**Six-rotor GPS camera drone**

**Who and why**
- Film crews and site surveyors who fly every day, run their own machines and pay for their repairs. They need steady pictures from a drone that one person can carry and keep flying.

**Flight**
- 20 minutes in the air with the camera
- Take-off mass 2.8 kg at most
- Holds its position by satellite, hands off
- If one rotor stops, enough lift to come down under power
- The pilot can tell nose from tail at 100 m

**Camera**
- Carries the crews' 1080p camera: 59 wide, 41 high and 21 mm deep, 90 g with its antenna, 7 to 15 V, picture 50° wide
- Pan and roll 40° each way; tilt from 60° up to straight down; 150°/s
- Nothing that stands on the ground may show in the picture, level or below, at any pan, from 5 s after take-off
- 30 mm clear under the camera when standing

**Size**
- 800 × 800 × 300 mm with propellers turning
- Fits a case 600 × 600 × 300 mm inside, propellers off

**Landing**
- Takes 70 N, shared by both sides

**Battery**
- Changed by hand in 30 s, without tools
- Charges on the crews' six-cell, 22.2 V balance chargers (XT90 and seven-way JST XH plugs)
- Passes the UN 38.3 transport tests

**Use and repair**
- Dry weather, dust and grass, 0 to 40 °C
- Propellers, motors, landing parts and camera mount changed with hand tools, without soldering

**Volume and making**
- 4,000 a year
- The maker assembles in house. It has a machine shop and electronics assembly, and suppliers for castings, sheet metal, plastics, rubber, composites, springs, gears, printing and finishing.

## Design

## What the brief loads

- **Lift.** The mass budget is 2,298 g. Adding up the pieces gives about 2,475 g, an estimate still to be weighed, so I size for 24.3 N. I want twice that at full throttle: 9 N a rotor gives 54 N.
- **Energy.** 20 minutes at 330 W takes 110 Wh. Six cells of 5.4 Ah hold 22.2 × 5.4 = 120 Wh.
- **Landing.** 70 N puts 35 N on each side. With the skid 124 mm outboard of its pivot, that is 4.3 N m.

## Main choices

| Question | Option | At the brief's limits | Result |
|---|---|---|---|
| Frame | Plates with tube arms | One arm can be replaced, but each needs a root clamp and housings for electronics and lights | Loses |
| | Two moulded shells | Arms, body and housings in two pieces | Chosen |
| Legs | Fixed | Panned 40° and tilted 30° down, the skid's tip lies about 19° off the picture's axis, inside its 25° | Loses |
| | Raised by a servo on the pivot | Lifting asks about 0.1 N m, but its gears must hold 4.3 | Loses |
| | Raised by a worm | The worm holds the landing load | Chosen |
| Camera drive | Geared servos | 0.5° of play is 19 pixels of 1,920 | Loses |
| | Direct brushless motors | No gear play | Chosen |
| Battery | Hatch in the top | Takes the GPS antenna's place under the sky | Loses |
| | Drawer from the tail | GPS and boards stay above it | Chosen |

## Rotors and arms

Six rotors stand on a circle of 242.5 mm radius. Propellers of 232.9 mm pass each other with 9.6 mm to spare.

At 9 N a rotor needs about 84 W of ideal power. At an efficiency of 0.63 and 9,000 rpm that is 0.14 N m, the motor's rating at 7.5 A; its peak is 0.27, at the 14 A to which its speed controller is limited. Each shaft runs in two 684 bearings, and a clip under the lower one takes the lift. Threads are right-handed on anticlockwise rotors and left-handed on the others, so drag tightens the propellers.

The shells are 1.5 mm thick. A side arm is weakest near the outer end of its light window, 55 mm from the motor, where mainly the side walls remain. If the halves bent separately, four walls 9 mm high would see 9 × 55 / (4 × 1.5 × 9² / 6) = 6.1 MPa. PC-ABS yields near 50.

## Legs that hold themselves

A worm of module 0.8 turns a sector of a 36-tooth wheel. Its lead angle is atan(0.8 / 9.6) = 4.8°, so the leg cannot drive it back while friction stays above about 0.08. Grease and vibration can bring it near that, so it has to be measured with the chosen grease; if it falls short, the worm needs a smaller lead angle.

- **Lifting:** 0.03 N m from the gear motor × 36 × 0.37 = 0.40 N m, against about 0.1 needed. The 52° take 3.5 s.
- **Landing:** 4.3 N m / 14.4 mm = 299 N on the teeth. One tooth sees 299 / (7 × 0.8 × 0.38) = 140 MPa, and hard-drawn phosphor bronze yields above 300. Cast bronze yields near 150, so the order must call for hard-drawn bar.
- **Thrust** goes into flanged bushes in the case, so the gear motor carries only torque.
- **Stops:** the wheel's drive pin meets the ends of a slot in the case.

Legs are 16 mm carbon tubes and skids 12 mm ones, in moulded fittings.

## A camera that stays level

Pan, roll and tilt each have the same motor, rated at 0.02 N m. The lens alone would ask 12 g × 18.5 mm = 0.002 N m at the tilt axis, and the tray's back plate largely cancels it. A hollow counterweight on the tilt motor is there to balance roll; the balance is to be measured and trimmed. Four silicone balls separate the mount from the body. The mount slides onto a belly rail and is held by one screw. If the screw or the balls let go, nothing else there would hold the camera, so a 1 mm polyester cord runs from the lower damper plate through the rail's head, in deburred holes, with a knot at each end. Outside the rail it has about 27 mm, which leaves the balls free. A loose mount slides about 20 mm before the cord stops it, and would leave the rail only after 55. The catch is to be tested.

## Battery and current

The pack slides into a tapered tunnel and meets an XT90 plug at the front. The balance socket sits beside the pack's own XT90. Three 40 A fuses, MOSFETs, a protection chip and two thermistors guard the cells. In the pack, the flight current's leads and board stay at the front, about 120 mm ahead of the compass. The rear arms' leads pass closer, so the compass must be checked in flight.

Six motors at 15 A, with the boards and the camera, would draw 92 A, and the XT90 takes 90. Each speed controller is therefore limited to 14 A, which brings the peak to 86 A.

The battery's switch lies between the rear propellers, too near them for an emergency stop. The flight controller therefore stops all rotors when the pilot holds both sticks in their lower inner corners for a second, which a slip of the thumb can't do. This is to be tested with the propellers off.

## Materials and processes

| Pieces | Material | Process | What it asks |
|---|---|---|---|
| Shells, battery sleeve, head, latch, tab carrier | PC-ABS | Injection moulded | Draft, cored bosses |
| Light lenses | PC | Injection moulded | Flange behind the window |
| Tunnel, controller case, covers | ABS | Injection moulded | Cups that leave the core |
| Propellers, retract cases, leg fittings, camera strap | PA6-GF30 | Injection moulded | Slides for the leg fittings' bores |
| Motor bases, bells, caps, counterweight | 6061-T6 | Turned, drilled in jigs | Each base's bearing seats cut in one holding |
| Trunnions, rail, shoe, gimbal arms, camera tray | 6061-T6 | Milled | Few holdings |
| Damper plates | 5052-H32 | Laser-cut | Flat |
| Flux rings, worms | 11SMnPb30 | Turned | Worm thread runs out blunt |
| Worm wheels | Phosphor bronze | Milled, hobbed | Sector only |
| Motor shafts; gimbal shafts | 303; 42CrMo4 | Turned | Journal first |
| Dampers, battery button | Silicone | Pressed in moulds | Must strip off the core |
| Feet; skid plugs | Foam; EPDM | Pressed in moulds | Push fit |
| Boards | FR4 | Etched, machine-placed | – |

Bought: cells, stators and magnets, gear motors, bearings, bushes, carbon tubes, GPS, compass, receiver, connectors, cord and screws.

## Leads

Each arm has a 15 A speed controller, with plugs on its feed and its motor phases. Gimbal leads have slack loops at pan and roll. At tilt they make a turn and a half round the hub, at 9.5 mm radius.

## Assembly and service

1. Glue in the lenses, then fit lights, retracts, motors and speed controllers to the lower shell.
2. Screw in the tunnel, then add its boards, and plug up.
3. Close the shells with 30 screws from below.
4. Add the leg drives' boards with their covers, then legs, rail, gimbal with its cord, camera, propellers and battery.

Propellers, legs and gimbal come off from outside, the gimbal once its cord is untied. A motor's plug lies inside its arm, so changing one means opening the shells; a leg's drive also needs the battery tunnel out.

## Check against the brief

- **20 minutes:** missed. Even at the budgeted mass and 330 W only 10 Wh remain, which wear or cold near 0 °C can take. At 2,475 g, power rises to about 370 W and the pack is empty after 19.5 minutes. It needs larger cells: 20 minutes at 370 W take 123 Wh, before any reserve for landing. Their size has to be worked out with the weight they add, and may ask for a bigger sleeve, tunnel and shells, as the leg drives and boards hem the tunnel in.
- **Mass 2.8 kg:** met with the present cells, at 2.3 kg budgeted and about 2.5 estimated. The larger cells, with any bigger sleeve, tunnel and shells, may add 0.25 kg at most, so that 54 N stays twice the weight.
- **Position hold; nose from tail:** to be tested. Rear lights are red, the others green.
- **One rotor stopped:** lift met. With the opposite rotor idled, four give 36 N against 24.3, or 26.7 with 0.25 kg more for larger cells. Heading can't be held independently, and the descent is to be tested.
- **Camera supply:** met, 12 V within 7 to 15. **Fit:** not shown. The tray's bed is 41.1 mm high for a camera of 41, so the crews' cameras have to be measured, and bed and strap widened if 0.1 mm is too little.
- **Camera motion:** range met, at 40° pan, 45° roll, 90° up and 135° down. The drives are set for 200°/s; following is to be tested. Pan has a sensor, but no axis has a hard stop, so a turn by hand can strain the leads. Stops must be added before release.
- **Clear picture:** met over the 40° of pan asked. Raised skid tips then stay about 30° to the side, against 25°, after 3.5 s. At 45° they would come to about 24°, so the controller stops pan at 40°.
- **Clearance under camera:** met, about 45 mm at full roll.
- **Size:** met, at 718 × 653 × 270 mm turning and 536 × 471 × 266 mm in the case.
- **70 N landing:** to be tested by drop. The teeth (140 MPa against 300) and the case feet (31 MPa against about 100 for damp PA6-GF30) hold by calculation.
- **Battery change; UN 38.3:** to be tested. **Chargers:** both plugs fit; charging is to be tested.
- **Repair without soldering:** met for the pieces named. A broken arm costs a shell, and the lenses are glued in.
- **Dry weather, dust, grass, 0 to 40 °C:** to be tested. The arms are vented and nothing is sealed, so the boards need a protective coating, which isn't specified yet.
- **4,000 a year:** the processes suit it; tooling is not costed.

Another weak spot: the creases where arms meet body have no radius. They must get one, and the stress there has to be worked out. The model below doesn't have the larger cells, the gimbal's stops or these radii yet, and they hold up its release.

design.py (build123d, millimetres) builds the pieces and their assembly, and ends with product, the parts list, where each made piece names the folder of its shop programs. Its other words: bodies: what moves as one, the first standing still; joins: how the copies of a body hold; joints: a tree, each at 0 in the pose drawn; stops: copies that meet at the end of a range; couples: gears, screws, belts and cables; cables: drawn only; order: each copy with the way it comes from, and how far; show: about six seconds of the product at work; limbs: a latch, tab or flap that bends as part of its piece; yearly: how many are made in a year; spec: the ratings, loads, sizes and flows of such a product; drives: what moves each axis; tools: tool points with their payload; balances: it walks, flies, swims or balances. Part 1 of 4:

FILE: design.py
"""Six-rotor GPS camera drone with retracting legs and a three-axis gimbal. The nose points to -y, the craft's left to +x."""

import math
from bisect import bisect
from functools import cache
from itertools import accumulate

from build123d import *


# ---------------------------------------------------------------- Airframe (heights count from the seam)
SEAM = 222  # the joint between the shells, over the floor
WALL, DRAFT = 1.5, 1.5
SHUT_OFF, INSIDE_R = 3, 0.7  # the lean of edges along which a mould's halves shut on each other; the radius where floor meets wall
ROTOR_R = 242.5
POD_R, POD_H, POD_HOLE = 25.5, 7, 35.6
# Each arm: its motor's bearing from the middle, its heading from the motor inward, its length
ARMS = {"front": (-60, 124, 166), "side": (0, 197.5, 236), "rear": (60, 252, 284)}
# Rotors 1 to 6, the odd ones anticlockwise: arm, side (1 left, -1 right), and where the blade stands
ROTORS = [("side", 1, -54), ("rear", 1, -30), ("rear", -1, 29), ("side", -1, 88), ("front", -1, -31), ("front", 1, 33)]
# Along an arm from its motor: station, half width, height above the seam, depth below it
ARM_ROWS = [(16, 20.2, 7, 7), (21, 17.4, 7.1, 7.1), (27, 15, 7.4, 7.3), (34, 13.4, 8, 7.7), (42, 12.8, 8.9, 8.3), (52, 13.2, 10.2, 9.6), (66, 14.3, 11.9, 11.6),
            (84, 15.8, 13.9, 14.3), (105, 17.5, 15.9, 17.3), (130, 19.4, 17.8, 20.6), (160, 21.3, 19.4, 24), (195, 22.6, 20.6, 26.6), (236, 23, 21, 27.4), (284, 21, 17, 24)]
NECK_RINGS, GROOVE = (34.5, 36.5, 38.5), (0.8, 0.3)
# Along the body: y, half width, height of the shoulder, rise of the spine over it, depth of the belly
HULL_ROWS = [(-110, 2.5, 2, 0, 3), (-109.3, 7, 5.5, 0, 9), (-107.5, 12, 9.5, 0, 16), (-104.5, 16.8, 13.5, 0, 23), (-100, 21.6, 17.6, 0.2, 29.5), (-93, 26.6, 22, 0.6, 35.3),
             (-83, 31.6, 26.4, 1.4, 39.2), (-70, 36.2, 30.4, 2.6, 40.7), (-53, 40.6, 33.6, 4, 41.1), (-32, 44.2, 36, 5.4, 41.6), (-8, 46.4, 37, 6.4, 43.2), (18, 47, 36.4, 6.8, 44.6),
             (44, 45.6, 34.6, 6.4, 45), (68, 42.6, 31.8, 5, 45), (88, 39, 28.8, 3.2, 45), (104, 35.2, 25.6, 1.6, 43.6), (116, 31, 22, 0.6, 33.5), (125, 26.2, 18, 0, 22),
             (132, 20.2, 13.4, 0, 13.5), (136.5, 14, 9.2, 0, 8.4), (139, 8, 5.2, 0, 4.6), (140, 3, 2, 0, 2)]
SPINE_W = 0.56  # of the body's width
TAIL_Y, BAY_NOTCH, BAY_TOP = 105.4, (27.7, 84), -30  # the shells end here, and the belly between these cheeks sooner; the battery's head is the tail
FINGER_SLOT = (25, 4)  # in the upper shell's edge, at the battery's head
CREST, RAISED = [(0, -4), (12, 4), (16, 22), (13.5, 52), (8.5, 80), (0, 96)], 0.7  # half the teardrop on the dome; its height, and the flanks'
FLANK = [(122, 16), (140, 16.2), (168, 17.2), (190, 16.2), (212, 12), (230, 11), (240, 13)]  # the edge of the rear arms' raised flank: station, across
LENS = {"front": (42, 100), "side": (48, 119), "rear": (48, 119)}
LENS_W, LENS_FLANGE, LENS_T = 15, 1.6, 1.1
GILLS = {"front": ((113, 121.5, 130), 0), "side": ((147, 156, 165, 174), 12), "rear": ((151, 163, 175), 38)}  # stations, slant
GILL = (16, 2.6)
VENTS = {"front": (119, 4), "side": (151, 7), "rear": (155, 7)}  # slots below: the first one's station, and how many
VENT, VENT_PITCH, VENT_SINK = (12, 2.4), 5.4, 0.5
FAIRING = [(30, -42), (66, -42), (66, -24), (72, 2), (70.5, 21), (30, 21)]  # round each leg's root
FAIRING_Z, FAIRING_STEP = -41.5, (-21, -30)  # its floor; the step ahead of the leg that takes the cover
LEG_SLOT = (38.5, 8.9, -20)  # inner end, half width, top
POD_SCREWS = [(-21.3, 0), (22, 9), (22, -9)]
ARM_SCREWS = {"front": [(106, 0)], "side": [(127, 0), (205, 11)], "rear": [(131, 0)]}
BODY_SCREWS = [(11, -98), (36.2, 66)]
SCREW_SEAT, BOSS_FOOT = -3.6, -2.4  # where the shell screws bear, and where the upper bosses stand in the lower ones
PILOT, CLEAR, HEAD_ROOM, BOSS = 1.8, 2.4, 4.5, 4.6  # for tapping screws of 2.2
SPIGOT, SHELL_BOSS, POD_PLAY = 4.4, 6.9, 0.5  # the upper bosses' ends, and the lower bosses; in the pods their sockets, holes and wells are this much wider
BIG_PILOT, BIG_CLEAR, BIG_BOSS = 2.4, 3.1, 6  # for those of 2.9
ARM_RIBS = {"front": (), "side": (137,), "rear": (140,)}
AERIAL_HOLE, AERIAL_TIPS, AERIAL_SLEEVE = (26, -64), [(52, -94, -56), (68, -58, -54)], 12

# ---------------------------------------------------------------- Inside the airframe
ESC, ESC_HOLES, ESC_Z = (49, 22, 1.6), 42.5, -8
ESC_AT = {"front": 135, "side": 167.2, "rear": 171.2}
STRIP, STRIP_HOLES, STRIP_Z = (48, 8, 1), 42, -2
TUNNEL_Y, TUNNEL_ROOF, TUNNEL_FOOT, TUNNEL_WALL, TUNNEL_DRAFT, TUNNEL_PLAY = (-55.6, 96), 12.5, -24, 1.3, 0.6, 0.2
RUNNER_X = 17  # the battery slides between runners in the belly and under the tunnel's roof
TUNNEL_SCREWS = [(x * 32.8, y) for x in (1, -1) for y in (-46, 44)]
POWER, POWER_AT, POWER_HOLES = (54, 82, 1.6), (0, -15, 19.2), (46, 72)
PILOT_CASE, PILOT_AT, PAD_T, PAD_CORNER = (34, 44, 13.5), (0, -2), 2, 2  # the flight controller's case
PILOT_BOARD, PILOT_HOLES, PILOT_Z = (30, 40, 1), [(11.5, 16.5), (-11.5, -16.5)], 6
PILOT_PORTS = [(-4.3, 15.5, 19.6, 6.5), (9.2, -15.5, 7, 6.5), (11.4, 0, 6.5, 16)]  # windows over its plugs: x, y, length, width
USB_X = -0.8
USB_NOTCH, USB_TOP = (9.2, 4), 11.9  # mini USB
GPS_AT, GPS_HOLES = (0, 53, 22), 26
COMPASS_AT, RECEIVER_AT = (0, 85, 15), (0, -77, -29)
BELLY_SOCKET, BELLY_SOCKET_AT, COLLAR = (15, 5), (0, 14, -42), (19, 12, -45.3)
PLUG, PLUG_NOSE, PLUG_PIN, PLUG_PITCH = (21, 10.4), (18.4, 7.9, 10.3), 4.5, 11  # XT90: body, the socket's nose, pins
PLUG_FLANGE, PLUG_SCREWS, PLUG_BACK = (34, 13), 28, 14  # the plug's solder cups end this far ahead of the tunnel
SOCKET_PIN, SOCKET_PINS = 3.5, [(way * PLUG_PITCH / 2, 0) for way in (1, -1)]  # the socket's solder pins
XT30, XT30_PITCH, XT30_Z = (10.2, 5.2, 22), 5, 0  # a mated pair
MR30, MR30_PITCH, MR30_Y, MR30_AT = (13.6, 5.2, 19), 3.5, 7.2, {"front": 84, "side": 108, "rear": 108}  # a mated pair, on edge beside the light strip

# ---------------------------------------------------------------- Battery
PACK, PACK_Y, PACK_Z, PACK_WALL, PACK_TAPER = (54, 50), (-52, 106.2), -12.8, 1.3, 0.5  # its mouth
# The six cells are 40.2 high, the sleeve 44.9 at their front: they may swell by a tenth into their pads
CELL, CELL_Y, CELL_PAD, CELL_GUARD = (47.6, 140, 6.7), -37, 3.5, (46, 40, 1)
TAB, TAB_X, END_PAD, THERMISTOR = (12, 2.5, 0.2), 10, 3, (0.5, 25, 3.6)
CARRIER, CARRIER_T, CARRIER_WALL, CARRIER_LEAD = (48.3, 44.3), 1.5, 1.2, 0.6  # the chamfer on its rim clears the sleeve's radius
CARRIER_HOLE = 4  # drilled after moulding, so that no vestige of the sprue bears on the cells
CUTOFF, CUTOFF_Y, CUTOFF_HOLES = (45, 41, 1.6), -45, 37.6  # the cut-off board, and its front face
BALANCE, BALANCE_AT = (20.6, 6.4), (-10, 15.5)  # the window for a JST XH plug of seven ways, from the pack's middle
RIBBON_X, GUARD_RIB_X, THERMISTORS = 18, 21.5, [(20, 2), (60, 3)]  # the thermistors: y, and the cell that each lies on
HEAD_SCREWS, HEAD_SEAT = [(29.4, -3), (-29.4, -3)], 108.2
GAUGE, GAUGE_Y, GAUGE_Z, GAUGE_HOLES = (40, 30, 1.2), 108.4, -17.5, 32  # the switch board
BUTTON_Z, BUTTON_R, BUTTON_SKIRT, SWITCH_Z = -18.5, 7, 4.4, -8
PLUNGER = 2.75  # over the board: 0.25 clear of a PTS810 switch
CHARGE_LIGHTS, CHARGE_Z = [7 * k for k in range(-2, 3)], -30
LATCH_ROOT, LATCH_Z, LATCH_T, LATCH_DROP, CATCH, BARB = (38, 52), -41.9, 2.2, 2.5, (80.3, -42.1), 1.1
LATCH_W, LATCH_LIFT = 26, 3.2  # the tongue's width, and its lift in degrees
LATCH_PLAY, KEEL, KEEL_X = 1, (2.2, 2.4), 14.3  # the barb's play takes up 0.8 of tolerances; the root is glued against two keels

# ---------------------------------------------------------------- Motors and propellers (heights from the seam)
MOTOR_D, MOTOR_PCD = 34, 22
BASE_Z, BASE_TOP, TUBE_TOP, TUBE_D, MOTOR_SEAT = 1.4, 5.9, 17.5, 12, -4.6
RING_Z, RING_BORE, BELL_EDGE, BELL_TOP, BELL_FLOOR = (6.5, 18.6), 31.4, 24.3, 27.5, 22
COOLING_R, COOLING = 11.2, (7, 3.5)
BASE_WINDOWS, BEARING_PRESS = (11.3, 7), 0.008  # radius, diameter; a bearing's interference in its seat
SHAFT_D, SHAFT_SEAT, THREAD_Z, RELIEF = 4, 6.5, (29.2, 40), (4.6, 2)
MOTOR_BEARING, BASE_BORE, CLIP, CLIP_GROOVE = (4, 9, 4), 7.6, (3.2, 7), 0.7  # 684 bearings, a DIN 6799 clip
HUB_D, HUB_H, CAP_D, CAP_H, CAP_SPIGOT = 15.6, 11.5, 13.6, 9, (9, 8)
# Along a blade: radius, leading and trailing edge across, their heights over the hub's foot, thickness
BLADE_ROWS = [(5.6, 3.6, -3.6, 8.2, 4.2, 3), (12, 5.2, -7, 9, 2.2, 2.6), (20, 7.4, -14, 9.8, -0.8, 2.2), (30, 9, -19.6, 10.3, -2.4, 2), (42, 9, -18, 10.6, -0.2, 1.8),
              (60, 8, -14.4, 10.8, 3.9, 1.6), (80, 6.8, -10.8, 10.8, 6.8, 1.4), (100, 5.4, -7.3, 10.8, 8.6, 1.2), (111, 4.6, -5.4, 10.8, 9.3, 1.1), (116.4, 3, -3.8, 10.6, 9.6, 1.1)]
BLADE_LAND, CAMBER = 0.8, 0.04
HUB_HOLE = 6.6  # drilled after moulding, which takes out the hub's diaphragm gate

# ---------------------------------------------------------------- Legs
FOOT_D, FOOT_L, FOOT_AT = 25, 55, 121
LEG_X, LEG_Y, LEG_L, SPLAY, RETRACT = 53, -3, 215.5, 35, 52
LEG_Z = FOOT_D / 2 + LEG_L * math.cos(math.radians(SPLAY))
LEG_D, SKID_D, SKID_L, FITTING_D = 16, 12, 304, 19.6
SOCKET_Z, TANG_END, TUBE_Z = (-23, -55), -36, (-37.5, 7.5 - LEG_L)  # along the leg from its pivot
TANG, CHEEK_R, EAR, CLAMP_SCREW, CLAMP_LUG = (12, 11), 8.5, (5.4, -19), (12.2, -50.3), (3.6, 2.2)  # the lug's seats for head and nut
TEE_STEM, TEE_BARREL, TEE_SCREWS, TEE_SEAT = 31, (16, 36), (0, 22), 9.2
TUBE_WALL, SPACER_L, SETTING_HOLE = 1, 8, (1.6, 2, 2.8)  # two holes for the setting rod: diameter, depth, from the axis
MODULE, TEETH, WHEEL_W, WORM_D, BACKLASH = 0.8, 36, 7, 9.6, 0.06
SECTOR, SECTOR_HUB = (-65, 15), 3.4  # the wheel has teeth only here, in degrees from the mesh; its radius round the drive pin
CENTRES, LEAD = (MODULE * TEETH + WORM_D) / 2, math.pi * MODULE
LEAD_ANGLE = math.degrees(math.atan(LEAD / math.pi / WORM_D))
WORM_TILT, WORM_THREAD, WORM_SHOULDERS, WORM_ENDS, GEARMOTOR_AT = 52, (-4.6, 5), (-5.2, 9), (-8.8, 12.6), 13.6  # along the worm from the mesh
GEARMOTOR_L, GEARMOTOR_TAGS, TAG_Y = 24, 1.8, 4.2  # N20
PIVOT_PIN, DRIVE_PIN_D, DRIVE_PIN, PIN_PRESS, EAR_THREAD = 3, 2.5, 7, 0.02, 5.5  # the drive pin lies this far from the pivot
LEAD_IN = 0.3
CASE_IN, CASE_OUT, STOP_SLOT = 6.9, 8.9, 2.8  # the retract case's side plates, and the slots in which the drive pin runs
CASE_BACK = -24.5  # it ends here, beside the battery
BUSH, HUB_BUSH = (PIVOT_PIN, 5, 2.7, 7, 0.7), (6, 8, 3.5, 10, 1)  # bore, outside, length, flange and its thickness
BUSH_PRESS, END_PLAY = 0.06, 0.03
CASE_SCREWS = [(11, 28.4), (33, 28.4), (19, 10)]  # along the worm, and across
CASE_EARS, CASE_EAR, EAR_Y, EAR_Z = (-19, 7), (9, 3), 13.2, -26  # the two rows of feet, a foot's width and thickness
COVER, COVER_AT, COVER_HOLES = (24.5, 18, 10), (52.3, -31), 16.5
DRIVER, DRIVER_Z = (21.4, 14.8, 1), -35.5

# ---------------------------------------------------------------- Gimbal (heights from the floor)
RAIL_Y, RAIL_Z, RAIL_NECK, RAIL_HEAD = (-82, -22), (173, 176.4, 180.2), 8, 12
RAIL_SCREWS, RAIL_SEAT, RAIL_WASHER, LOCK_Y = (-69, -34), 175.2, 1.5, -78
WASHER_RING, SPRING_RING, LOCK_SPRING = (3.2, 9.2), (3.8, 4.6), 3.4  # the spring's fitted length
LOCK_HEAD, LOCK_NOTCH = (14, 5), 20  # the lock screw's knurled head, and the lower plate's notch under it
CORD_HOLE, CORD_AT = 1.6, (-13, -24)  # the camera's safety cord passes the lower plate here, and crosses the rail's head at the same y
PLATE_T, UPPER_PLATE_Z, LOWER_PLATE_Z = 1.52, 176.5, 158
BALLS, BALL_D, BALL_NECK, LOBE_R = [(x, y) for x in (20.5, -20.5) for y in (-74, -32)], 17, 8, 9
SHOE, SHOE_Y, SHOE_SCREWS = (22, 5.7), (-83, -27), [(x, y) for x in (8.6, -8.6) for y in (-72, -34)]
PAN_Y, AXES_Z, TILT_Y = -45, 102, -67
GIMBAL_D, GIMBAL_FLANGE, GIMBAL_BELL, GIMBAL_L, GIMBAL_PILOT, GIMBAL_PCD = 24, 2.5, 23, 16.5, (9, 1.5), 17
GIMBAL_SEAT, HUB_BORE, BELL_PCD, PIN_END, GIMBAL_BEARING = 5, 4.02, 13, -9.5, (4, 7, 2.5)  # MR74 bearings
POST_Y, POST_W, POST_RIB, PAN_PAD = (-31, -27), 9, 2.5, (18, 4)
ROLL_HUB_Y, ROLL_BAR, TILT_FLANGE_X = (-36.5, -31.5), 11, (31, 35)
CAMERA, CAMERA_X, CAMERA_BACK = (59, 21, 41), -12, -57
LENS_AT, ANTENNA_AT = (15.5, 5), (-11, -5)  # from the middle of the camera's back
TRAY_T, TRAY_HUB, TRAY_WINDOW = 3, (11, 30.5), (2.5, 18, 28)
STRAP_X, STRAP_W, STRAP_SCREWS, STRAP_Y = -11, 8.6, 24.4, -60
WEIGHT, WEIGHT_HOLLOW = (27, 17), (20, 2.3)
BOX, BOX_AT, BOX_SCREWS = (44, 50, 11), (0, 6), [(16.6, 19.7), (-16.6, -19.7)]  # the controller's cover
SLOT_Y, LEAD_SLOT, SLOT_LIP = -23, (14, 4.5), 0.6  # the arms' leads pass the lower plate here, in a grommet
PLATE_WINDOWS = [(0, 19.6, 14.6, 6.6), (0, -4.7, 22, 12.4), (0, SLOT_Y, *LEAD_SLOT)]  # over the controller's sockets, and that slot: x, y, length, width
PLUG_WAY = 5  # a motor's plug passes this hole
PAN_BOARD, PAN_BOARD_Y, PAN_BOARD_HOLES, PAN_SPACER = (32, 20, 1), -48.5, [(13, -5), (-13, -5)], 4
PAN_POT = (11, 12, 2.1)  # a Murata SV01 on the pan shaft
CONTROL, CONTROL_Z, CONTROL_HOLES = (39, 34, 1), 154.8, [(-16, 13.5), (16, -13.5)]
SENSOR, SENSOR_X, SENSOR_HOLES = (24, 18, 1), -25.5, 18.5

# ---------------------------------------------------------------- Where leads meet the boards, in each board's own frame
ESC_POWER, ESC_SIGNAL, ESC_PHASES, ESC_LIGHT = [(21.8, 8.2), (21.8, 4.6)], (20.8, -7), [(-22, 8.5), (-22, 5.1), (-22, -5.1)], (-22, -8.8)
STRIP_LEAD = (15.4, 0)
POWER_IN, POWER_OUT = [(way * PLUG_PITCH / 2, -36) for way in (1, -1)], {"front": -27, "side": -15, "rear": 27}  # the outlets lie along both long edges
POWER_EDGE, POWER_PILOT, POWER_GIMBAL, POWER_LEG = 23, (0, 37.6), (14.5, -37), (23.2, -3)
PILOT_PLUGS = {"motors": (11.4, 0), "receiver": (9.2, -15.5), "GPS": (-8.2, 15.5), "power": (1.6, 15.5)}
DRIVER_LEAD, DRIVER_MOTOR, DRIVER_SLOT = (-2.9, 4.2), (3.4, 4.2), (13, 4.6)
CONTROL_PLUGS = {"belly": (0, 13.6), "pan": (-7, -13.6), "roll": (0, -13.6), "tilt": (7, -13.6), "angle": (-5.5, -7.8), "sensor": (3.5, -7.8)}
SENSOR_LEAD, SENSOR_CAMERA, PAN_LEAD = (0, 5.5), (-9, -6), (-9.4, 3)
CELL_LINKS, CUTOFF_TAPS, TAP_PITCH, CUTOFF_PLUG = [(TAB_X, way * 2.5 * CELL[2]) for way in (1, -1)], (-3, 9), 1.5, (-14.2, 7.4)
GAUGE_PLUGS = {"pack": (11.6, 11.4), "switch": (-5, 11.4), "thermistors": (-14.6, 11.4)}
SOCKET_H, SOCKET_PITCH = 4.3, 1  # JST SH, upright


# ================================================================ Plain features
def block(x, y, z):
    """A box between these limits."""
    return Solid.make_box(abs(x[1] - x[0]), abs(y[1] - y[0]), abs(z[1] - z[0]), Plane((min(x), min(y), min(z))))


def peg(x, y, z0, z1, d, taper=0.5):
    """A round of diameter d at z0 that narrows toward z1 by its draft."""
    slim = d / 2 - abs(z1 - z0) * math.tan(math.radians(taper))
    at = Plane((x, y, z0), z_dir=(0, 0, z1 - z0))
    return Solid.make_cone(d / 2, slim, abs(z1 - z0), at) if taper else Solid.make_cylinder(d / 2, abs(z1 - z0), at)


def oval(start, end, width, z0, z1, taper=0.0):
    """A slot-shaped prism along x, from z0 to z1."""
    with BuildPart() as prism:
        with BuildSketch(Plane.XY.offset(z0)):
            with Locations(((start + end) / 2, 0)):
                SlotOverall(end - start, width)
        extrude(amount=z1 - z0, taper=taper)
    return prism.part


def spun(*points):
    """A profile (radius, z), revolved about z."""
    with BuildPart() as body:
        with BuildSketch(Plane.XZ):
            Polygon(*points, align=None)
        revolve(axis=Axis.Z)
    return body.part


def ring(bore, outside, z0, z1):
    return spun((bore / 2, z0), (outside / 2, z0), (outside / 2, z1), (bore / 2, z1))


def slab(size, radius, z0, z1, taper=0.0, at=(0, 0)):
    """A rounded rectangle at z0, drawn to z1 and narrowing by its draft."""
    with BuildPart() as body:
        with BuildSketch(Plane.XY.offset(z0)):
            with Locations(at):
                RectangleRounded(size[0], size[1], radius) if radius else Rectangle(size[0], size[1])
        extrude(amount=z1 - z0, taper=taper)
    return body.part


def rounded(body, axis, end, radius):
    """With the edges of its lowest (0) or highest (-1) face along an axis rounded."""
    return body.fillet(radius, body.faces().sort_by(axis)[end].edges())


def rod(start, end, d):
    """A round between two points."""
    way = Vector(end) - Vector(start)
    return Solid.make_cylinder(d / 2, way.length, Plane(start, z_dir=way))


def drilled(mouth, way, d, depth):
    """A blind hole of this full depth, with the drill's point."""
    return Plane(mouth, z_dir=way).location * spun((0, 0), (d / 2, 0), (d / 2, depth), (0, depth + 0.3 * d))


def bolt_circle(d, count, first=0):
    return [(d / 2 * math.cos(a), d / 2 * math.sin(a)) for a in (math.radians(first + 360 * k / count) for k in range(count))]


def corners(x, y):
    return [(i * x / 2, j * y / 2) for i in (1, -1) for j in (1, -1)]


def board(size, holes, d=CLEAR, radius=1.5):
    """A bare circuit board."""
    with BuildPart() as pcb:
        with BuildSketch():
            RectangleRounded(size[0], size[1], radius)
            with Locations(*holes):
                Circle(d / 2, mode=Mode.SUBTRACT)
        extrude(amount=size[2])
    return pcb.part


# ================================================================ Sculpted bodies
def crown(x, half, high, across, upward, spine=0.0):
    """Half a section at x, standing on the seam: a superellipse with these two powers, which leans in by the draft, and the spine on it."""
    lean = min(math.tan(math.radians(DRAFT)) * 1.5 * abs(high), 0.3 * half)
    fine = []
    for k in range(201):
        u = math.copysign(abs(math.cos(k * math.pi / 200)) ** (2 / across), 100 - k)
        v = math.sin(k * math.pi / 200) ** (2 / upward) if 0 < k < 200 else 0
        step = min(max((SPINE_W + 0.14 - abs(u)) / 0.28, 0), 1)
        fine.append(Vector(x, (half - lean * v) * u, high * v + spine * step * step * (3 - 2 * step)))
    run, count = [0, *accumulate((b - a).length for a, b in zip(fine, fine[1:]))], 24 if upward > 2.25 else 12
    spots = [(bisect(run, s := run[-1] * k / count) - 1, s) for k in range(1, count)]
    points = [fine[0], *(fine[i] + (fine[i + 1] - fine[i]) * ((s - run[i]) / (run[i + 1] - run[i])) for i, s in spots), fine[-1]]
    ways = [Vector(0, -lean, way * high).normalized() * (run[-1] / count) for way in (1, -1)]
    return Face(Wire([Edge.make_spline(points, ways, parameters=list(range(count + 1)), scale=False), Edge.make_line(fine[-1], fine[0])]))


def inset(rows, wall):
    """Rows (station, sizes ...) moved in by a wall, square to their slope."""
    near = [(rows[max(k - 1, 0)], rows[min(k + 1, len(rows) - 1)]) for k in range(len(rows))]
    return [(r[0], *(r[i] - wall * math.hypot(1, (b[i] - a[i]) / (b[0] - a[0])) for i in range(1, len(r)))) for r, (a, b) in zip(rows, near)]


@cache
def arm_skin(side, wall=0.0):
    """The longest arm with its pod, above (1) or below (-1) the seam, along x from the motor; with a wall, the room inside."""
    r, h = POD_R - wall, POD_H - wall
    with BuildPart() as arm:
        pod = []
        for turn in (176, 171, 164, 155, 144, 131, 117, 103, 89, 75, 62):
            c, s = math.cos(math.radians(turn)), math.sin(math.radians(turn))
            pod.append(crown(r * c, r * s, side * h * (1 - c ** 6) ** (1 / 2.1), 2 + 4 * s ** 1.2, 2.1))
        loft(pod + [crown(x, half, up if side > 0 else -down, 2.4 + 2.6 * math.exp((16 - x) / 12), 2.1) for x, half, up, down in inset(ARM_ROWS, wall)])
    return arm.part


@cache
def hull_skin(side, wall=0.0):
    """The body from nose to tail, above or below the seam; with a wall, the room inside."""
    rows = inset([(y, half, up, up + spine, down) for y, half, up, spine, down in HULL_ROWS], wall)
    if wall:
        nose, tail = HULL_ROWS[0][0], HULL_ROWS[-1][0]
        rows = [(nose + wall, 2.5, 2, 2, 3), *(r for r in rows if nose + wall + 0.5 < r[0] < tail - wall - 0.5), (tail - wall, 3, 2, 2, 2)]
    with BuildPart() as hull:
        loft([Rot(0, 0, 90) * (crown(y, half, up, 2.3, 2.3, top - up) if side > 0 else crown(y, half, -down, 3.6, 3.6)) for y, half, up, top, down in rows])
    return hull.part


def arm_place(name, hand=1):
    """An arm's frame in the shells: origin on its motor, x inward. Hand 1 is the left side, -1 the right."""
    bearing, heading, _ = ARMS[name]
    x, y = ROTOR_R * math.cos(math.radians(bearing)), ROTOR_R * math.sin(math.radians(bearing))
    return Location((hand * x, y, 0), (0, 0, heading if hand > 0 else 180 - heading))


def fairing_skin(wall=0.0):
    """The bulge round the left leg's root, stepped for the retract's cover."""
    step_y, step_z = FAIRING_STEP
    with BuildPart() as fairing:
        with BuildSketch():
            Polygon(*FAIRING, align=None)
            if wall:
                offset(amount=-wall, kind=Kind.INTERSECTION)
            fillet(vertices().filter_by(lambda v: v.Y < -30), 6 - wall)
            fillet(vertices().filter_by(lambda v: v.Y > 19), 11 - wall)
        extrude(amount=FAIRING_Z + wall, taper=1)
        fillet(faces().sort_by(Axis.Z)[0].edges(), 4.5 - wall)
        with BuildSketch(Plane.YZ):
            Polygon((-60, -50), (step_y + 0.7 + wall, -50), (step_y + wall, step_z + wall), (-60, step_z + wall), align=None)
        extrude(amount=90, mode=Mode.SUBTRACT)
    return fairing.part


def flank_outline():
    with BuildPart() as prism:
        with BuildSketch():
            with BuildLine():
                Spline(*FLANK)
                Polyline(FLANK[-1], (FLANK[-1][0], 40), (FLANK[0][0], 40), FLANK[0])
            make_face()
        extrude(amount=40, both=True)
    return prism.part


def crest():
    """The raised teardrop on the dome."""
    with BuildPart() as panel:
        with BuildSketch(Plane.XY.offset(25)):
            with BuildLine():
                Spline(*CREST, tangents=[(1, 0), (-1, 0.6)])
                mirror(about=Plane.YZ)
            make_face()
        extrude(amount=25)
        add(Pos(0, 0, RAISED) * hull_skin(1), mode=Mode.INTERSECT)
    return panel.part


def arm_body(name, side, wall=0.0):
    """One left arm in its own frame, cut to length; the rear one has its raised flank."""
    with BuildPart() as arm:
        add(arm_skin(side, wall))
        if name == "rear" and not wall:
            add(arm_skin(side, -RAISED) & flank_outline())
        if name != "rear":
            split(bisect_by=Plane.YZ.offset(ARMS[name][2] - wall), keep=Keep.BOTTOM)
    return arm.part


def arm_outside(name, side):
    """The arm as it shows: rings round its neck, the lens's window, and gills above or a sunk vent below."""
    with BuildPart() as arm:
        add(arm_body(name, side))
        for x in NECK_RINGS:
            add(block((x - GROOVE[0] / 2, x + GROOVE[0] / 2), (-20, 20), (-20, 20)) - arm_skin(side, GROOVE[1]), mode=Mode.SUBTRACT)
        add(oval(*LENS[name], LENS_W, side * 4, side * 40), mode=Mode.SUBTRACT)
        if side > 0:
            stations, slant = GILLS[name]
            half = GILL[0] / 2 / math.cos(math.radians(slant)) - GILL[1] / 2
            with BuildSketch(Plane.XY.offset(6)):
                with Locations(*[Location((x, 0), slant) for x in stations]):
                    SlotArc(Edge.make_three_point_arc((0.8, -half), (-0.8, 0), (0.8, half)), GILL[1])
            extrude(amount=30, mode=Mode.SUBTRACT)
            add(peg(0, 0, 1, 10, POD_HOLE, -1), mode=Mode.SUBTRACT)
        else:
            first, count = VENTS[name]
            add(oval(first - 7, first + (count - 1) * VENT_PITCH + 7, VENT[0] + 4, -5, -40) - arm_skin(side, VENT_SINK), mode=Mode.SUBTRACT)
            with BuildSketch(Plane.XY.offset(-8)):
                with Locations(*[(first + k * VENT_PITCH, 0) for k in range(count)]):
                    SlotOverall(*VENT, rotation=90)
            extrude(amount=-30, mode=Mode.SUBTRACT)
    return arm.part


def both_sides(left):
    return [*left, *(shape.mirror(Plane.YZ) for shape in left)]


def airframe(side, wall=0.0):
    """Body, six arms and fairings as one solid on that side of the seam; with a wall, the room inside."""
    arms = [arm_place(name) * (arm_body(name, side, wall) if wall else arm_outside(name, side)) for name in ARMS]
    with BuildPart() as whole:
        add(hull_skin(side, wall))
        add(both_sides(arms + ([fairing_skin(wall)] if side < 0 else [])))
    return whole.part


def on_arm(name, x, y, hand=1):
    """Where a point of an arm lies in the shells."""
    p = (arm_place(name, hand) * Pos(x, hand * y)).position
    return p.X, p.Y


def mirrored(points):
    return [(hand * x, y) for x, y in points for hand in (1, -1)]


def rib(x, width, z0, z1):
    """A cross rib in an arm, thinnest at its free edge z0."""
    return slab((0.9, width), 0, z0, z1, -0.5, (x, 0))


POD_BOSSES = mirrored([on_arm(name, x, y) for name in ARMS for x, y in POD_SCREWS])
DEEP_BOSSES = mirrored([on_arm(name, x, y) for name in ARMS for x, y in ARM_SCREWS[name]] + BODY_SCREWS)
SHELL_BOSSES = [(x, y, -50, 0) for x, y in DEEP_BOSSES] + [(x, y, -12, POD_PLAY) for x, y in POD_BOSSES]  # place, foot, play
MOTOR_BOLTS = mirrored([on_arm(name, x, y) for name in ARMS for x, y in bolt_circle(MOTOR_PCD, 4, 45)])
ESC_POSTS = mirrored([on_arm(name, ESC_AT[name] + way * ESC_HOLES / 2, 0) for name in ARMS for way in (1, -1)])
RETRACT_POSTS = mirrored([(LEG_X + x, LEG_Y + way * EAR_Y) for x in CASE_EARS for way in (1, -1)])
COVER_POSTS = mirrored([(COVER_AT[0] + way * COVER_HOLES / 2, COVER_AT[1]) for way in (1, -1)])
BEHIND_TAIL = block((-45, 45), (TAIL_Y, 150), (-60, 60))
RAIL_PADS = list(zip(RAIL_SCREWS, (RAIL_Z[2] - SEAM + RAIL_WASHER, RAIL_Z[2] - SEAM)))


def pack_bottom(y):
    return PACK_Z - PACK[1] / 2 + (PACK_Y[1] - y) * math.tan(math.radians(PACK_TAPER))


def pack_top(y):
    return 2 * PACK_Z - pack_bottom(y)


def pack_side(y):
    return PACK[0] / 2 - (PACK_Y[1] - y) * math.tan(math.radians(PACK_TAPER))


# ================================================================ Shells and lenses
def make_upper_shell():
    core_pin = lambda x, y: peg(x, y, BOSS_FOOT, 45, PILOT + 0.08)
    with BuildPart() as room:
        add(airframe(1, WALL))
        # The bosses are cored to the skin
        add([peg(x, y, 0, top, BOSS, -0.5) - core_pin(x, y) for places, top in ((DEEP_BOSSES, 45), (POD_BOSSES, 12)) for x, y in places], mode=Mode.SUBTRACT)
        add(both_sides([arm_place(name) * rib(x, 44, 9, 25) for name in ARMS for x in ARM_RIBS[name]]), mode=Mode.SUBTRACT)
    with BuildPart() as shell:
        add([airframe(1), crest()])
        add(room.part, mode=Mode.SUBTRACT)
        add([BEHIND_TAIL, slab(FINGER_SLOT, 1.5, 15, 35, -1, (0, TAIL_Y))], mode=Mode.SUBTRACT)
        # The bosses reach below the seam; those near the body locate the shell in the lower one's
        add([peg(x, y, 0, BOSS_FOOT, SPIGOT, 1) - core_pin(x, y) for x, y in POD_BOSSES + DEEP_BOSSES])
    return shell.part


def leg_slot():
    inner, half, top = LEG_SLOT
    return slab((40, 2 * half), 1.5, top, -50, -SHUT_OFF, (inner + 20, LEG_Y))


def lower_shell_sinks(more=0.0):
    """What is let into the lower shell from outside: wells for screw heads, seats for the rail, and the battery's notch."""
    wells = [peg(x, y, SCREW_SEAT + more, foot, HEAD_ROOM + play + 2 * more, -0.5) for x, y, foot, play in SHELL_BOSSES]
    wells += [peg(x, y, MOTOR_SEAT + more, -12, 6.1 + 2 * more, -1) for x, y in MOTOR_BOLTS]
    wells += [peg(0, y, z + more, -50, 9.4 + 2 * more, -2) for y, z in RAIL_PADS]
    wells += [slab((RAIL_NECK + 0.6, 14), 1, RAIL_PADS[1][1], -50, -2, (0, RAIL_Y[1] - 6.5)), slab((2 * BAY_NOTCH[0], 40), 2, BAY_TOP, -50, -SHUT_OFF, (0, BAY_NOTCH[1] + 20))]
    return wells


def make_lower_shell():
    with BuildPart() as room:
        add(airframe(-1, WALL))
        # Bosses for the shell screws; posts for speed controllers, tunnel and retracts
        add([peg(x, y, -1, foot, SHELL_BOSS + play, -0.5) for x, y, foot, play in SHELL_BOSSES], mode=Mode.SUBTRACT)
        posts = [(ESC_POSTS, ESC_Z), (TUNNEL_SCREWS, TUNNEL_FOOT)]
        add([peg(x, y, z, -50, BOSS, -0.5) for places, z in posts for x, y in places], mode=Mode.SUBTRACT)
        add([peg(x, y, EAR_Z, -50, BIG_BOSS, -0.5) for x, y in RETRACT_POSTS], mode=Mode.SUBTRACT)
        # Two bulkheads tie each retract's posts to each other, and to the fairing's floor and wall
        add(both_sides([slab((40, 1), 0, EAR_Z - 1, -50, -0.5, (LEG_X + CASE_EARS[0] + 20, LEG_Y + way * EAR_Y)) for way in (1, -1)]), mode=Mode.SUBTRACT)
        add([peg(0, y, z + 4.4 if y > PACK_Y[0] else z + 7, -50, 11.6, -1) for y, z in RAIL_PADS], mode=Mode.SUBTRACT)
        add(both_sides([arm_place(name) * rib(x, 44, -11, -30) for name in ARMS for x in ARM_RIBS[name]]), mode=Mode.SUBTRACT)
        # Runners for the battery, the catch for its latch, and bearers for the receiver and the belly socket
        add([Location((x, 17, pack_bottom(17) - 0.1), (-PACK_TAPER, 0, 0)) * slab((1.1, 130), 0, 0, -12, -1.2) for x in (RUNNER_X, -RUNNER_X)], mode=Mode.SUBTRACT)
        add(block((-10, 10), (CATCH[0], CATCH[0] + 2), (CATCH[1], -50)), mode=Mode.SUBTRACT)
        add([slab((1.2, 18), 0, RECEIVER_AT[2], -50, -0.5, (x, RECEIVER_AT[1])) for x in (10, -10)], mode=Mode.SUBTRACT)
        add(slab((BELLY_SOCKET[0] + 5, BELLY_SOCKET[1] + 5), 1, BELLY_SOCKET_AT[2], -50, -1, BELLY_SOCKET_AT[:2]), mode=Mode.SUBTRACT)
    with BuildPart() as shell:
        add(airframe(-1))
        add(room.part, mode=Mode.SUBTRACT)
        add(BEHIND_TAIL, mode=Mode.SUBTRACT)
        add([peg(x, y, BASE_Z, -6.2, 8.2, -1) for x, y in MOTOR_BOLTS] + [peg(x, y, DRIVER_Z + DRIVER[2], FAIRING_STEP[1] + 0.5, BOSS, -1) for x, y in COVER_POSTS])
        add(slab(COLLAR[:2], 2, COLLAR[2], BELLY_SOCKET_AT[2] - 1, -10, (0, BELLY_SOCKET_AT[1] - 1)))
        add(lower_shell_sinks() + both_sides([leg_slot()]), mode=Mode.SUBTRACT)
        holes = [peg(x, y, BOSS_FOOT, -0.5, SPIGOT + 0.3 + play, -1) for x, y, _, play in SHELL_BOSSES]
        holes += [peg(x, y, z, z - 6.2, PILOT + 0.04) for places, z in posts for x, y in places] + [peg(x, y, EAR_Z, EAR_Z - 12, BIG_PILOT + 0.06) for x, y in RETRACT_POSTS]
        holes += [peg(x, y, FAIRING_STEP[1] + 0.5, DRIVER_Z, PILOT, 0) for x, y in COVER_POSTS] + [peg(x, y, 2, -8, 3.3, 0) for x, y in MOTOR_BOLTS]
        holes += [peg(0, y, z, z + 9, 4, 0) for y, z in RAIL_PADS]
        holes += [peg(x, y, -25, -45, 3.6, 0) for x, y in mirrored([AERIAL_HOLE])] + [slab(DRIVER_SLOT, 1, -22, -35, 0, place) for place in mirrored([(COVER_AT[0], COVER_AT[1] + DRIVER_LEAD[1])])]
        holes += [slab((BELLY_SOCKET[0] + 0.2, BELLY_SOCKET[1] + 0.2), 0.5, -38, -50, 0, BELLY_SOCKET_AT[:2])]
        add(holes, mode=Mode.SUBTRACT)
        add([peg(x, y, -1, -5, CLEAR + 0.1 + play, 0) for x, y, _, play in SHELL_BOSSES], mode=Mode.SUBTRACT)
    return shell.part


def strip_pegs(name):
    return [sum(LENS[name]) / 2 + way * STRIP_HOLES / 2 for way in (1, -1)]


def lens(name, side):
    """Flush in its window, on a flange that is glued behind the wall. The lower one carries the light strip on two pegs."""
    start, end = LENS[name]
    with BuildPart() as piece:
        add(arm_skin(side) & oval(start + 0.15, end - 0.15, LENS_W - 0.3, side * 2, side * 30))
        add(arm_skin(side, WALL + 0.04) & oval(start - LENS_FLANGE, end + LENS_FLANGE, LENS_W + 2 * LENS_FLANGE, side * 1, side * 30))
        add(arm_skin(side, WALL + LENS_T), mode=Mode.SUBTRACT)
        if side < 0:
            add([arm_skin(side, WALL) & peg(x, 0, STRIP_Z, -25, 2.8, -0.5) for x in strip_pegs(name)])
            add([peg(x, 0, STRIP_Z, STRIP_Z + 1.6, 1.5, 0) for x in strip_pegs(name)])
    return piece.part


def make_upper_lens():
    return lens("side", 1)


def make_lower_lens():
    return lens("side", -1)


def make_short_upper_lens():
    return lens("front", 1)


def make_short_lower_lens():
    return lens("front", -1)


# ================================================================ Inside the body
def tunnel_body(out):
    """The tunnel's inside (0), or its outside (the wall). Its front leans by the draft, and meets the plug's flange; its mouth leans for the mould's halves to shut."""
    front, back = TUNNEL_Y[0] - out + (TUNNEL_ROOF - PACK_Z - PLUG_FLANGE[1] / 2) * math.tan(math.radians(TUNNEL_DRAFT)), TUNNEL_Y[1] + 8
    with BuildPart() as body:
        with BuildSketch(Plane.XY.offset(TUNNEL_ROOF + out)):
            Polygon(*[(hand * (pack_side(y) + TUNNEL_PLAY + out), y) for hand, y in ((1, front), (1, back), (-1, back), (-1, front))], align=None)
            fillet(vertices(), 1 + out)
        extrude(amount=TUNNEL_FOOT - TUNNEL_ROOF - out, taper=-TUNNEL_DRAFT)
        fillet(faces().sort_by(Axis.Z)[-1].edges(), INSIDE_R + out)
        split(bisect_by=Plane((0, TUNNEL_Y[1], TUNNEL_FOOT), z_dir=(0, 1, math.tan(math.radians(SHUT_OFF)))), keep=Keep.BOTTOM)
    return body.part


def tunnel_side(y, z):
    return pack_side(y) + TUNNEL_PLAY + TUNNEL_WALL + (TUNNEL_ROOF + TUNNEL_WALL - z) * math.tan(math.radians(TUNNEL_DRAFT))


def make_battery_tunnel():
    """Guides the battery, and carries its plug, the power board, the GPS and the compass."""
    top = TUNNEL_ROOF + TUNNEL_WALL
    with BuildPart() as tunnel:
        add(tunnel_body(TUNNEL_WALL))
        with BuildSketch(Plane.XY.offset(TUNNEL_FOOT)):
            with Locations(*[(x - math.copysign(3, x), y) for x, y in TUNNEL_SCREWS]):
                SlotCenterToCenter(6, 6.4)
        extrude(amount=WALL)
        add(tunnel_body(0), mode=Mode.SUBTRACT)
        add([Location((x, 0, pack_top(0) + TUNNEL_PLAY), (PACK_TAPER, 0, 0)) * slab((0.9, 120), 0, 0, 3, -1) & tunnel_body(TUNNEL_WALL / 2) for x in (RUNNER_X, -RUNNER_X)])
        posts = [(x, y + POWER_AT[1], POWER_AT[2]) for x, y in corners(*POWER_HOLES)] + [(x, y + GPS_AT[1], GPS_AT[2]) for x, y in corners(GPS_HOLES, GPS_HOLES)]
        add([peg(x, y, z, top, BOSS, -1) for x, y, z in posts])
        add(slab((14, 14), 2, COMPASS_AT[2], top, -2, COMPASS_AT[:2]))
        add([peg(x, y, z, top - 0.2, PILOT, 0) for x, y, z in posts], mode=Mode.SUBTRACT)
        add([peg(x, y, TUNNEL_FOOT, TUNNEL_FOOT + WALL, CLEAR, 0) for x, y in TUNNEL_SCREWS], mode=Mode.SUBTRACT)
        with BuildSketch(Plane.XZ.offset(-TUNNEL_Y[0] - 1)):
            with Locations((0, PACK_Z)):
                Rectangle(PLUG[0] + 0.3, PLUG[1] + 0.3)
                with GridLocations(PLUG_SCREWS, 0, 2, 1):
                    Circle(CLEAR / 2)
        extrude(amount=4, mode=Mode.SUBTRACT)
    return tunnel.part


def make_power_board():
    return board(POWER, corners(*POWER_HOLES), radius=3)


def make_speed_controller():
    return board(ESC, [(ESC_HOLES / 2, 0), (-ESC_HOLES / 2, 0)])


def make_light_strip():
    return board(STRIP, [(STRIP_HOLES / 2, 0), (-STRIP_HOLES / 2, 0)], 1.8)


def make_rear_light_strip():
    return make_light_strip()


def make_flight_controller():
    return board(PILOT_BOARD, PILOT_HOLES)


def make_controller_tray():
    with BuildPart() as tray:
        add(rounded(slab(PILOT_CASE, 3, PILOT_Z, 0, 1.5), Axis.Z, 0, INSIDE_R + 1.2))
        add(rounded(slab((PILOT_CASE[0] - 2.4, PILOT_CASE[1] - 2.4), 1.8, PILOT_Z, 1.2, 1.5), Axis.Z, 0, INSIDE_R), mode=Mode.SUBTRACT)
        add([peg(x, y, PILOT_Z, 1.2, BOSS, -1) for x, y in PILOT_HOLES] + [peg(-x, y, PILOT_Z, 1.2, 2.4, -1) for x, y in PILOT_HOLES])
        add([peg(x, y, PILOT_Z, 1, PILOT, 0) for x, y in PILOT_HOLES], mode=Mode.SUBTRACT)
    return tray.part


PILOT_SEAT = PILOT_Z + PILOT_BOARD[2] + 1.1


def usb_notch():
    return slab(USB_NOTCH, 0, USB_TOP, PILOT_Z, -SHUT_OFF, (USB_X, 1 - PILOT_CASE[1] / 2))

def make_controller_lid():
    """Its two wells clamp the board; windows give way to the plugs and the USB port."""
    top = PILOT_CASE[2]
    with BuildPart() as lid:
        add(slab(PILOT_CASE, 3, PILOT_Z, top, 1.5))
        add(slab((PILOT_CASE[0] - 2.4, PILOT_CASE[1] - 2.4), 1.8, PILOT_Z, top - 1.2, 1.5), mode=Mode.SUBTRACT)
        add([peg(x, y, PILOT_Z + PILOT_BOARD[2], top - 1, 6.4, -1) for x, y in PILOT_HOLES])
        add([peg(x, y, PILOT_SEAT, top, HEAD_ROOM, -1) for x, y in PILOT_HOLES], mode=Mode.SUBTRACT)
        add([peg(x, y, PILOT_Z, top, CLEAR, 0) for x, y in PILOT_HOLES], mode=Mode.SUBTRACT)
        add([slab((length, width), 0.5, top - 2, top, 0, (x, y)) for x, y, length, width in PILOT_PORTS], mode=Mode.SUBTRACT)
        add(usb_notch(), mode=Mode.SUBTRACT)
    return lid.part


def make_controller_pad():
    return slab((28, 36), PAD_CORNER, 0, PAD_T)


def make_gps_shield():
    return board((40, 40, 0.3), corners(GPS_HOLES, GPS_HOLES), radius=5)


def make_gps_module():
    with BuildPart() as gps:
        add(board((32, 32, 1.2), corners(GPS_HOLES, GPS_HOLES)))
        add(slab((20, 20), 2.5, 1.2, 5.4))  # ceramic patch
        add(block((-4, 4), (-15.5, -11), (1.2, 4.4)))  # socket
    return gps.part


def make_compass():
    with BuildPart() as compass:
        add(slab((16, 16), 1, 0, 1.2))
        add([block((-2, 2), (-1, 3), (1.2, 2.2)), block((-4, 4), (-7.5, -3.5), (1.2, 4.2))])
    return compass.part


def make_receiver():
    with BuildPart() as receiver:
        add(slab((34, 22), 2, 0, 12))
        add(block((-13, 13), (1, 9), (8, 12)), mode=Mode.SUBTRACT)  # the well of its pins
    return receiver.part


def make_belly_socket():
    with BuildPart() as socket:
        add([slab((BELLY_SOCKET[0] + 5, BELLY_SOCKET[1] + 5), 1, 0, 1), slab(BELLY_SOCKET, 0.5, 0, -3.4)])
        add(slab((BELLY_SOCKET[0] - 2, BELLY_SOCKET[1] - 2), 0, -0.6, -3.4), mode=Mode.SUBTRACT)
    return socket.part


def plug_nose(y0, y1, more=0.0, taper=0.0):
    """The XT90's keyed outline, from y0 to y1."""
    with BuildPart() as nose:
        with BuildSketch(along_y(y0)):
            Rectangle(PLUG_NOSE[0] + 2 * more, PLUG_NOSE[1] + 2 * more)
            chamfer(vertices().group_by(Axis.X)[0], 2.2 + 0.6 * more)
        extrude(amount=y1 - y0, taper=taper)
    return nose.part


def make_battery_plug():
    """XT90 panel plug: its flange lies behind the tunnel's front wall, and its pins stand in a shroud with a lead-in."""
    face, pins = PACK_Y[0] - TUNNEL_Y[0], (PLUG_PITCH / 2, -PLUG_PITCH / 2)
    floor = face - PLUG_NOSE[2] - 0.2
    with BuildPart() as plug:
        add([along_y(0).location * slab(PLUG_FLANGE, 0, 0, face), block((-PLUG[0] / 2, PLUG[0] / 2), (4 - PLUG_BACK, 0), (-PLUG[1] / 2, PLUG[1] / 2))])
        add([plug_nose(face, floor, 0.1), plug_nose(face, face - 1, 1.1, 45)], mode=Mode.SUBTRACT)
        add([rod((x, -PLUG_BACK, 0), (x, face - 1.5, 0), PLUG_PIN) for x in pins])
        add([rod((x, 0, 0), (x, face, 0), 2) for x in (PLUG_SCREWS / 2, -PLUG_SCREWS / 2)], mode=Mode.SUBTRACT)
    return plug.part


def mated_pair(size):
    wide, thick, long = size
    with BuildPart() as pair:
        with BuildSketch():
            Rectangle(wide, thick)
            chamfer(vertices().group_by(Axis.X)[0], 1.3)
        extrude(amount=long / 2, both=True)
        add(slab((wide + 1, thick + 1), 0, -0.2, 0.2) - slab((wide - 2, thick - 1), 0, -0.2, 0.2), mode=Mode.SUBTRACT)
    return pair.part


def make_feed_connector():
    return mated_pair(XT30)


def make_phase_connector():
    return mated_pair(MR30)


# ================================================================ Battery
def along_y(y):
    """A plane across the craft at y, whose z points aft, and whose y down."""
    return Plane((0, y, 0), x_dir=(1, 0, 0), z_dir=(0, 1, 0))


def pack_body(wall):
    with BuildPart() as body:
        with BuildSketch(along_y(PACK_Y[1])):
            with Locations((0, -PACK_Z)):
                RectangleRounded(PACK[0] - 2 * wall, PACK[1] - 2 * wall, 5 - wall)
        extrude(amount=PACK_Y[0] - PACK_Y[1] + wall, taper=PACK_TAPER)
        fillet(faces().sort_by(Axis.Y)[0].edges(), INSIDE_R + PACK_WALL - wall)
    return body.part


def make_battery_sleeve():
    with BuildPart() as sleeve:
        add(pack_body(0))
        with BuildSketch(along_y(PACK_Y[1])):
            with Locations(*[(x - math.copysign(1.5, x), -z) for x, z in HEAD_SCREWS]):
                SlotCenterToCenter(3, BOSS)
        extrude(amount=-7, taper=1)
        add([along_y(PACK_Y[1]).location * slab(KEEL, 0, 0, LATCH_ROOT[1] - PACK_Y[1], PACK_TAPER, (way * KEEL_X, -pack_bottom(PACK_Y[1]))) for way in (1, -1)])
        add(pack_body(PACK_WALL), mode=Mode.SUBTRACT)
        add([rod((x, PACK_Y[1], z), (x, PACK_Y[1] - 5.8, z), PILOT) for x, z in HEAD_SCREWS], mode=Mode.SUBTRACT)
        with BuildSketch(along_y(PACK_Y[0])):  # for the socket, and for the charger's balance plug
            with Locations((0, -PACK_Z)):
                Rectangle(PLUG[0] + 0.2, PLUG[1] + 0.2)
                with Locations((BALANCE_AT[0], -BALANCE_AT[1])):
                    Rectangle(*BALANCE)
        extrude(amount=PACK_WALL + 1, mode=Mode.SUBTRACT)
    return sleeve.part


def tail(wall=0.0):
    with BuildPart() as body:
        add([hull_skin(side, wall) & block((-50, 50), (PACK_Y[1], 150), (-60, 60)) for side in (1, -1)])
    return body.part


def triangle(radius, y0, y1, taper=0.0):
    """The button's outline, pointing down, from y0 to y1."""
    with BuildPart() as prism:
        with BuildSketch(along_y(y0)):
            with Locations((0, -BUTTON_Z)):
                RegularPolygon(radius, 3, rotation=90)
            fillet(vertices(), radius / 5)
        extrude(amount=y1 - y0, taper=taper)
    return prism.part


def head_sinks(more=0.0):
    """Wells for the head's screws, and the recess for the slide switch."""
    wells = [along_y(HEAD_SEAT - more).location * peg(x, -z, 0, 25, HEAD_ROOM + 2 * more, -0.5) for x, z in HEAD_SCREWS]
    return wells + [along_y(130 - more).location * slab((17 + 2 * more, 6.4 + 2 * more), 2, 0, 12, -2, (0, -SWITCH_Z))]


def make_battery_head():
    """The craft's tail, with the switch, the button and five charge lights. Its two ribs stop the cells."""
    gauge_back = GAUGE_Y + GAUGE[2]
    posts = [(x, GAUGE_Z) for x in (GAUGE_HOLES / 2, -GAUGE_HOLES / 2)]
    with BuildPart() as room:
        add(tail(WALL))
        add([along_y(PACK_Y[1]).location * peg(x, -z, 0, 25, 6.8, -0.5) for x, z in HEAD_SCREWS], mode=Mode.SUBTRACT)
        add([along_y(gauge_back).location * (peg(x, -z, 0, 30, BOSS, -0.5) - peg(x, -z, 0, 30, PILOT + 0.06)) for x, z in posts], mode=Mode.SUBTRACT)
        add([along_y(PACK_Y[1]).location * rib(way * GUARD_RIB_X, 100, 0, 30) for way in (1, -1)], mode=Mode.SUBTRACT)
        add([head_sinks(1.3)[-1], triangle(BUTTON_R + 3, gauge_back + BUTTON_SKIRT, 140, -0.5)], mode=Mode.SUBTRACT)  # the collar keeps the button's skirt in
    with BuildPart() as head:
        add(tail())
        add(room.part, mode=Mode.SUBTRACT)
        add(head_sinks(), mode=Mode.SUBTRACT)
        add([rod((x, PACK_Y[1], z), (x, HEAD_SEAT, z), CLEAR) for x, z in HEAD_SCREWS], mode=Mode.SUBTRACT)
        add([triangle(BUTTON_R + 0.5, 112, 140, -0.5), block((-4.6, 4.6), (125, 132), (SWITCH_Z - 1.8, SWITCH_Z + 1.8))], mode=Mode.SUBTRACT)
        with BuildSketch(along_y(110)):
            with Locations(*[(x, -CHARGE_Z) for x in CHARGE_LIGHTS]):
                SlotOverall(5, 1.8, rotation=90)
        extrude(amount=20, mode=Mode.SUBTRACT)
    return head.part


def make_battery_button():
    """A rubber key: its skirt stands on the switch board over the push switch, and its face follows the tail."""
    foot = GAUGE_Y + GAUGE[2]
    with BuildPart() as key:
        add(triangle(BUTTON_R, foot, 135) & hull_skin(-1, -0.8))
        add(triangle(BUTTON_R + 3.5, foot, foot + BUTTON_SKIRT))
        add(triangle(BUTTON_R + 1.2, foot, foot + PLUNGER + 0.25), mode=Mode.SUBTRACT)
        add(rod((0, foot + PLUNGER, BUTTON_Z), (0, foot + PLUNGER + 0.25, BUTTON_Z), 2.4))
    return key.part


def latch_pockets(more=0.0):
    """They core out the latch's root from below."""
    front, root = LATCH_ROOT
    return [slab((12.4 + 2 * more, root - front - 4 + 2 * more), 1, pack_bottom(front) - 2 + more, LATCH_Z - 1, -1, (x, (front + root) / 2)) for x in (7.2, -7.2)]


def make_battery_latch():
    """A tongue under the sleeve. Its barb drops ahead of the shell's catch; a press on its pad, flush in the belly, lifts it."""
    (front, root), low, high, pad = LATCH_ROOT, LATCH_Z, LATCH_Z + LATCH_T, BAY_NOTCH[1] + 0.5
    barb, drop = CATCH[0] - LATCH_PLAY, LATCH_DROP
    with BuildPart() as latch:
        with BuildSketch(Plane.YZ):
            Polygon((front, pack_bottom(front)), (front, low), (barb - 6, low), (barb - 1, CATCH[1] - BARB), (barb, CATCH[1] - BARB), (barb, low), (pad, low), (pad + 0.2, low - drop),
                    (pad + 4, low - drop), (pad + 4, high - drop), (pad + 1.9, high - drop), (pad + 1.7, high), (root + 0.2, high), (root, pack_bottom(root)), align=None)
        extrude(amount=LATCH_W / 2, both=True)
        with BuildSketch(Plane.YZ):  # shoulders for the sleeve's keels
            Polygon((front, pack_bottom(front)), (front, low), (root, low), (root, pack_bottom(root)), align=None)
        extrude(amount=KEEL_X + KEEL[0] / 2, both=True)
        add(latch_pockets(), mode=Mode.SUBTRACT)
        add(slab((42, TAIL_Y - pad - 0.6), 2, low - drop, high - drop, 0, (0, (TAIL_Y + pad - 0.2) / 2)))
    return latch.part


def make_cell():
    with BuildPart() as cell:
        with BuildSketch(along_y(0)):
            RectangleRounded(CELL[0], CELL[2], 1.2)
        extrude(amount=CELL[1])
        with BuildSketch(along_y(0)):
            with GridLocations(2 * TAB_X, 0, 2, 1):
                Rectangle(TAB[0], TAB[2])
        extrude(amount=-TAB[1])
    return cell.part


def make_cell_pad():
    return slab((30, 100), PAD_CORNER, 0, CELL_PAD)


def make_cell_end_pad():
    return slab(CELL_GUARD, PAD_CORNER, 0, END_PAD)


def make_cell_guard():
    """It spreads the push of the head's ribs over the cells' ends."""
    return slab(CELL_GUARD, PAD_CORNER, 0, CELL_GUARD[2])


def make_cell_thermistor():
    return slab(THERMISTOR, 0, -THERMISTOR[2] / 2, THERMISTOR[2] / 2)


CELL_LEVELS = [PACK_Z + (k - 2.5) * CELL[2] for k in range(6)]
CARRIER_FACE, CUTOFF_BACK = CELL_Y - CARRIER_T, CUTOFF_Y + CUTOFF[2]


def ribbon_notch():
    return along_y(CELL_Y - 5).location * slab((6.2, 4.6), 0, 0, 5, -SHUT_OFF, (CUTOFF_PLUG[0], -PACK_Z - 21.9))


def carrier_body(wall, end):
    front = PACK_Y[0] + PACK_WALL
    with BuildPart() as body:
        add(along_y(front).location * slab((CARRIER[0] - 2 * wall, CARRIER[1] - 2 * wall), 3 - wall, 0, end - front, 0.5, (0, -PACK_Z)))
        fillet(faces().sort_by(Axis.Y)[-1].edges(), INSIDE_R + CARRIER_WALL - wall)
    return body.part


def carrier_blank():
    """A cup whose rim stands on the sleeve's floor: its plate stops the cells and keeps their tabs apart, and it carries the cut-off board.."""
    posts = (CUTOFF_HOLES / 2, -CUTOFF_HOLES / 2)
    with BuildPart() as carrier:
        add(carrier_body(0, CELL_Y))
        chamfer(faces().sort_by(Axis.Y)[0].edges(), CARRIER_LEAD)
        add([carrier_body(CARRIER_WALL, CARRIER_FACE), ribbon_notch()], mode=Mode.SUBTRACT)
        add([along_y(CUTOFF_BACK).location * peg(x, -PACK_Z, 0, CARRIER_FACE - CUTOFF_BACK, BOSS, -1) for x in posts])
        add([rod((x, CUTOFF_BACK, PACK_Z), (x, CELL_Y - 0.8, PACK_Z), PILOT) for x in posts], mode=Mode.SUBTRACT)
        with BuildSketch(along_y(CARRIER_FACE)):
            with Locations(*[(way * TAB_X, -z) for way in (1, -1) for z in CELL_LEVELS]):
                SlotOverall(TAB[0] + 1.2, 1.2)
        extrude(amount=CARRIER_T, mode=Mode.SUBTRACT)
    return carrier.part


def make_tab_carrier():
    with BuildPart() as carrier:
        add(carrier_blank())
        add(rod((0, CARRIER_FACE, PACK_Z), (0, CELL_Y, PACK_Z), CARRIER_HOLE), mode=Mode.SUBTRACT)
    return carrier.part


def cutoff_blank():
    return board(CUTOFF, [(CUTOFF_HOLES / 2, 0), (-CUTOFF_HOLES / 2, 0)])
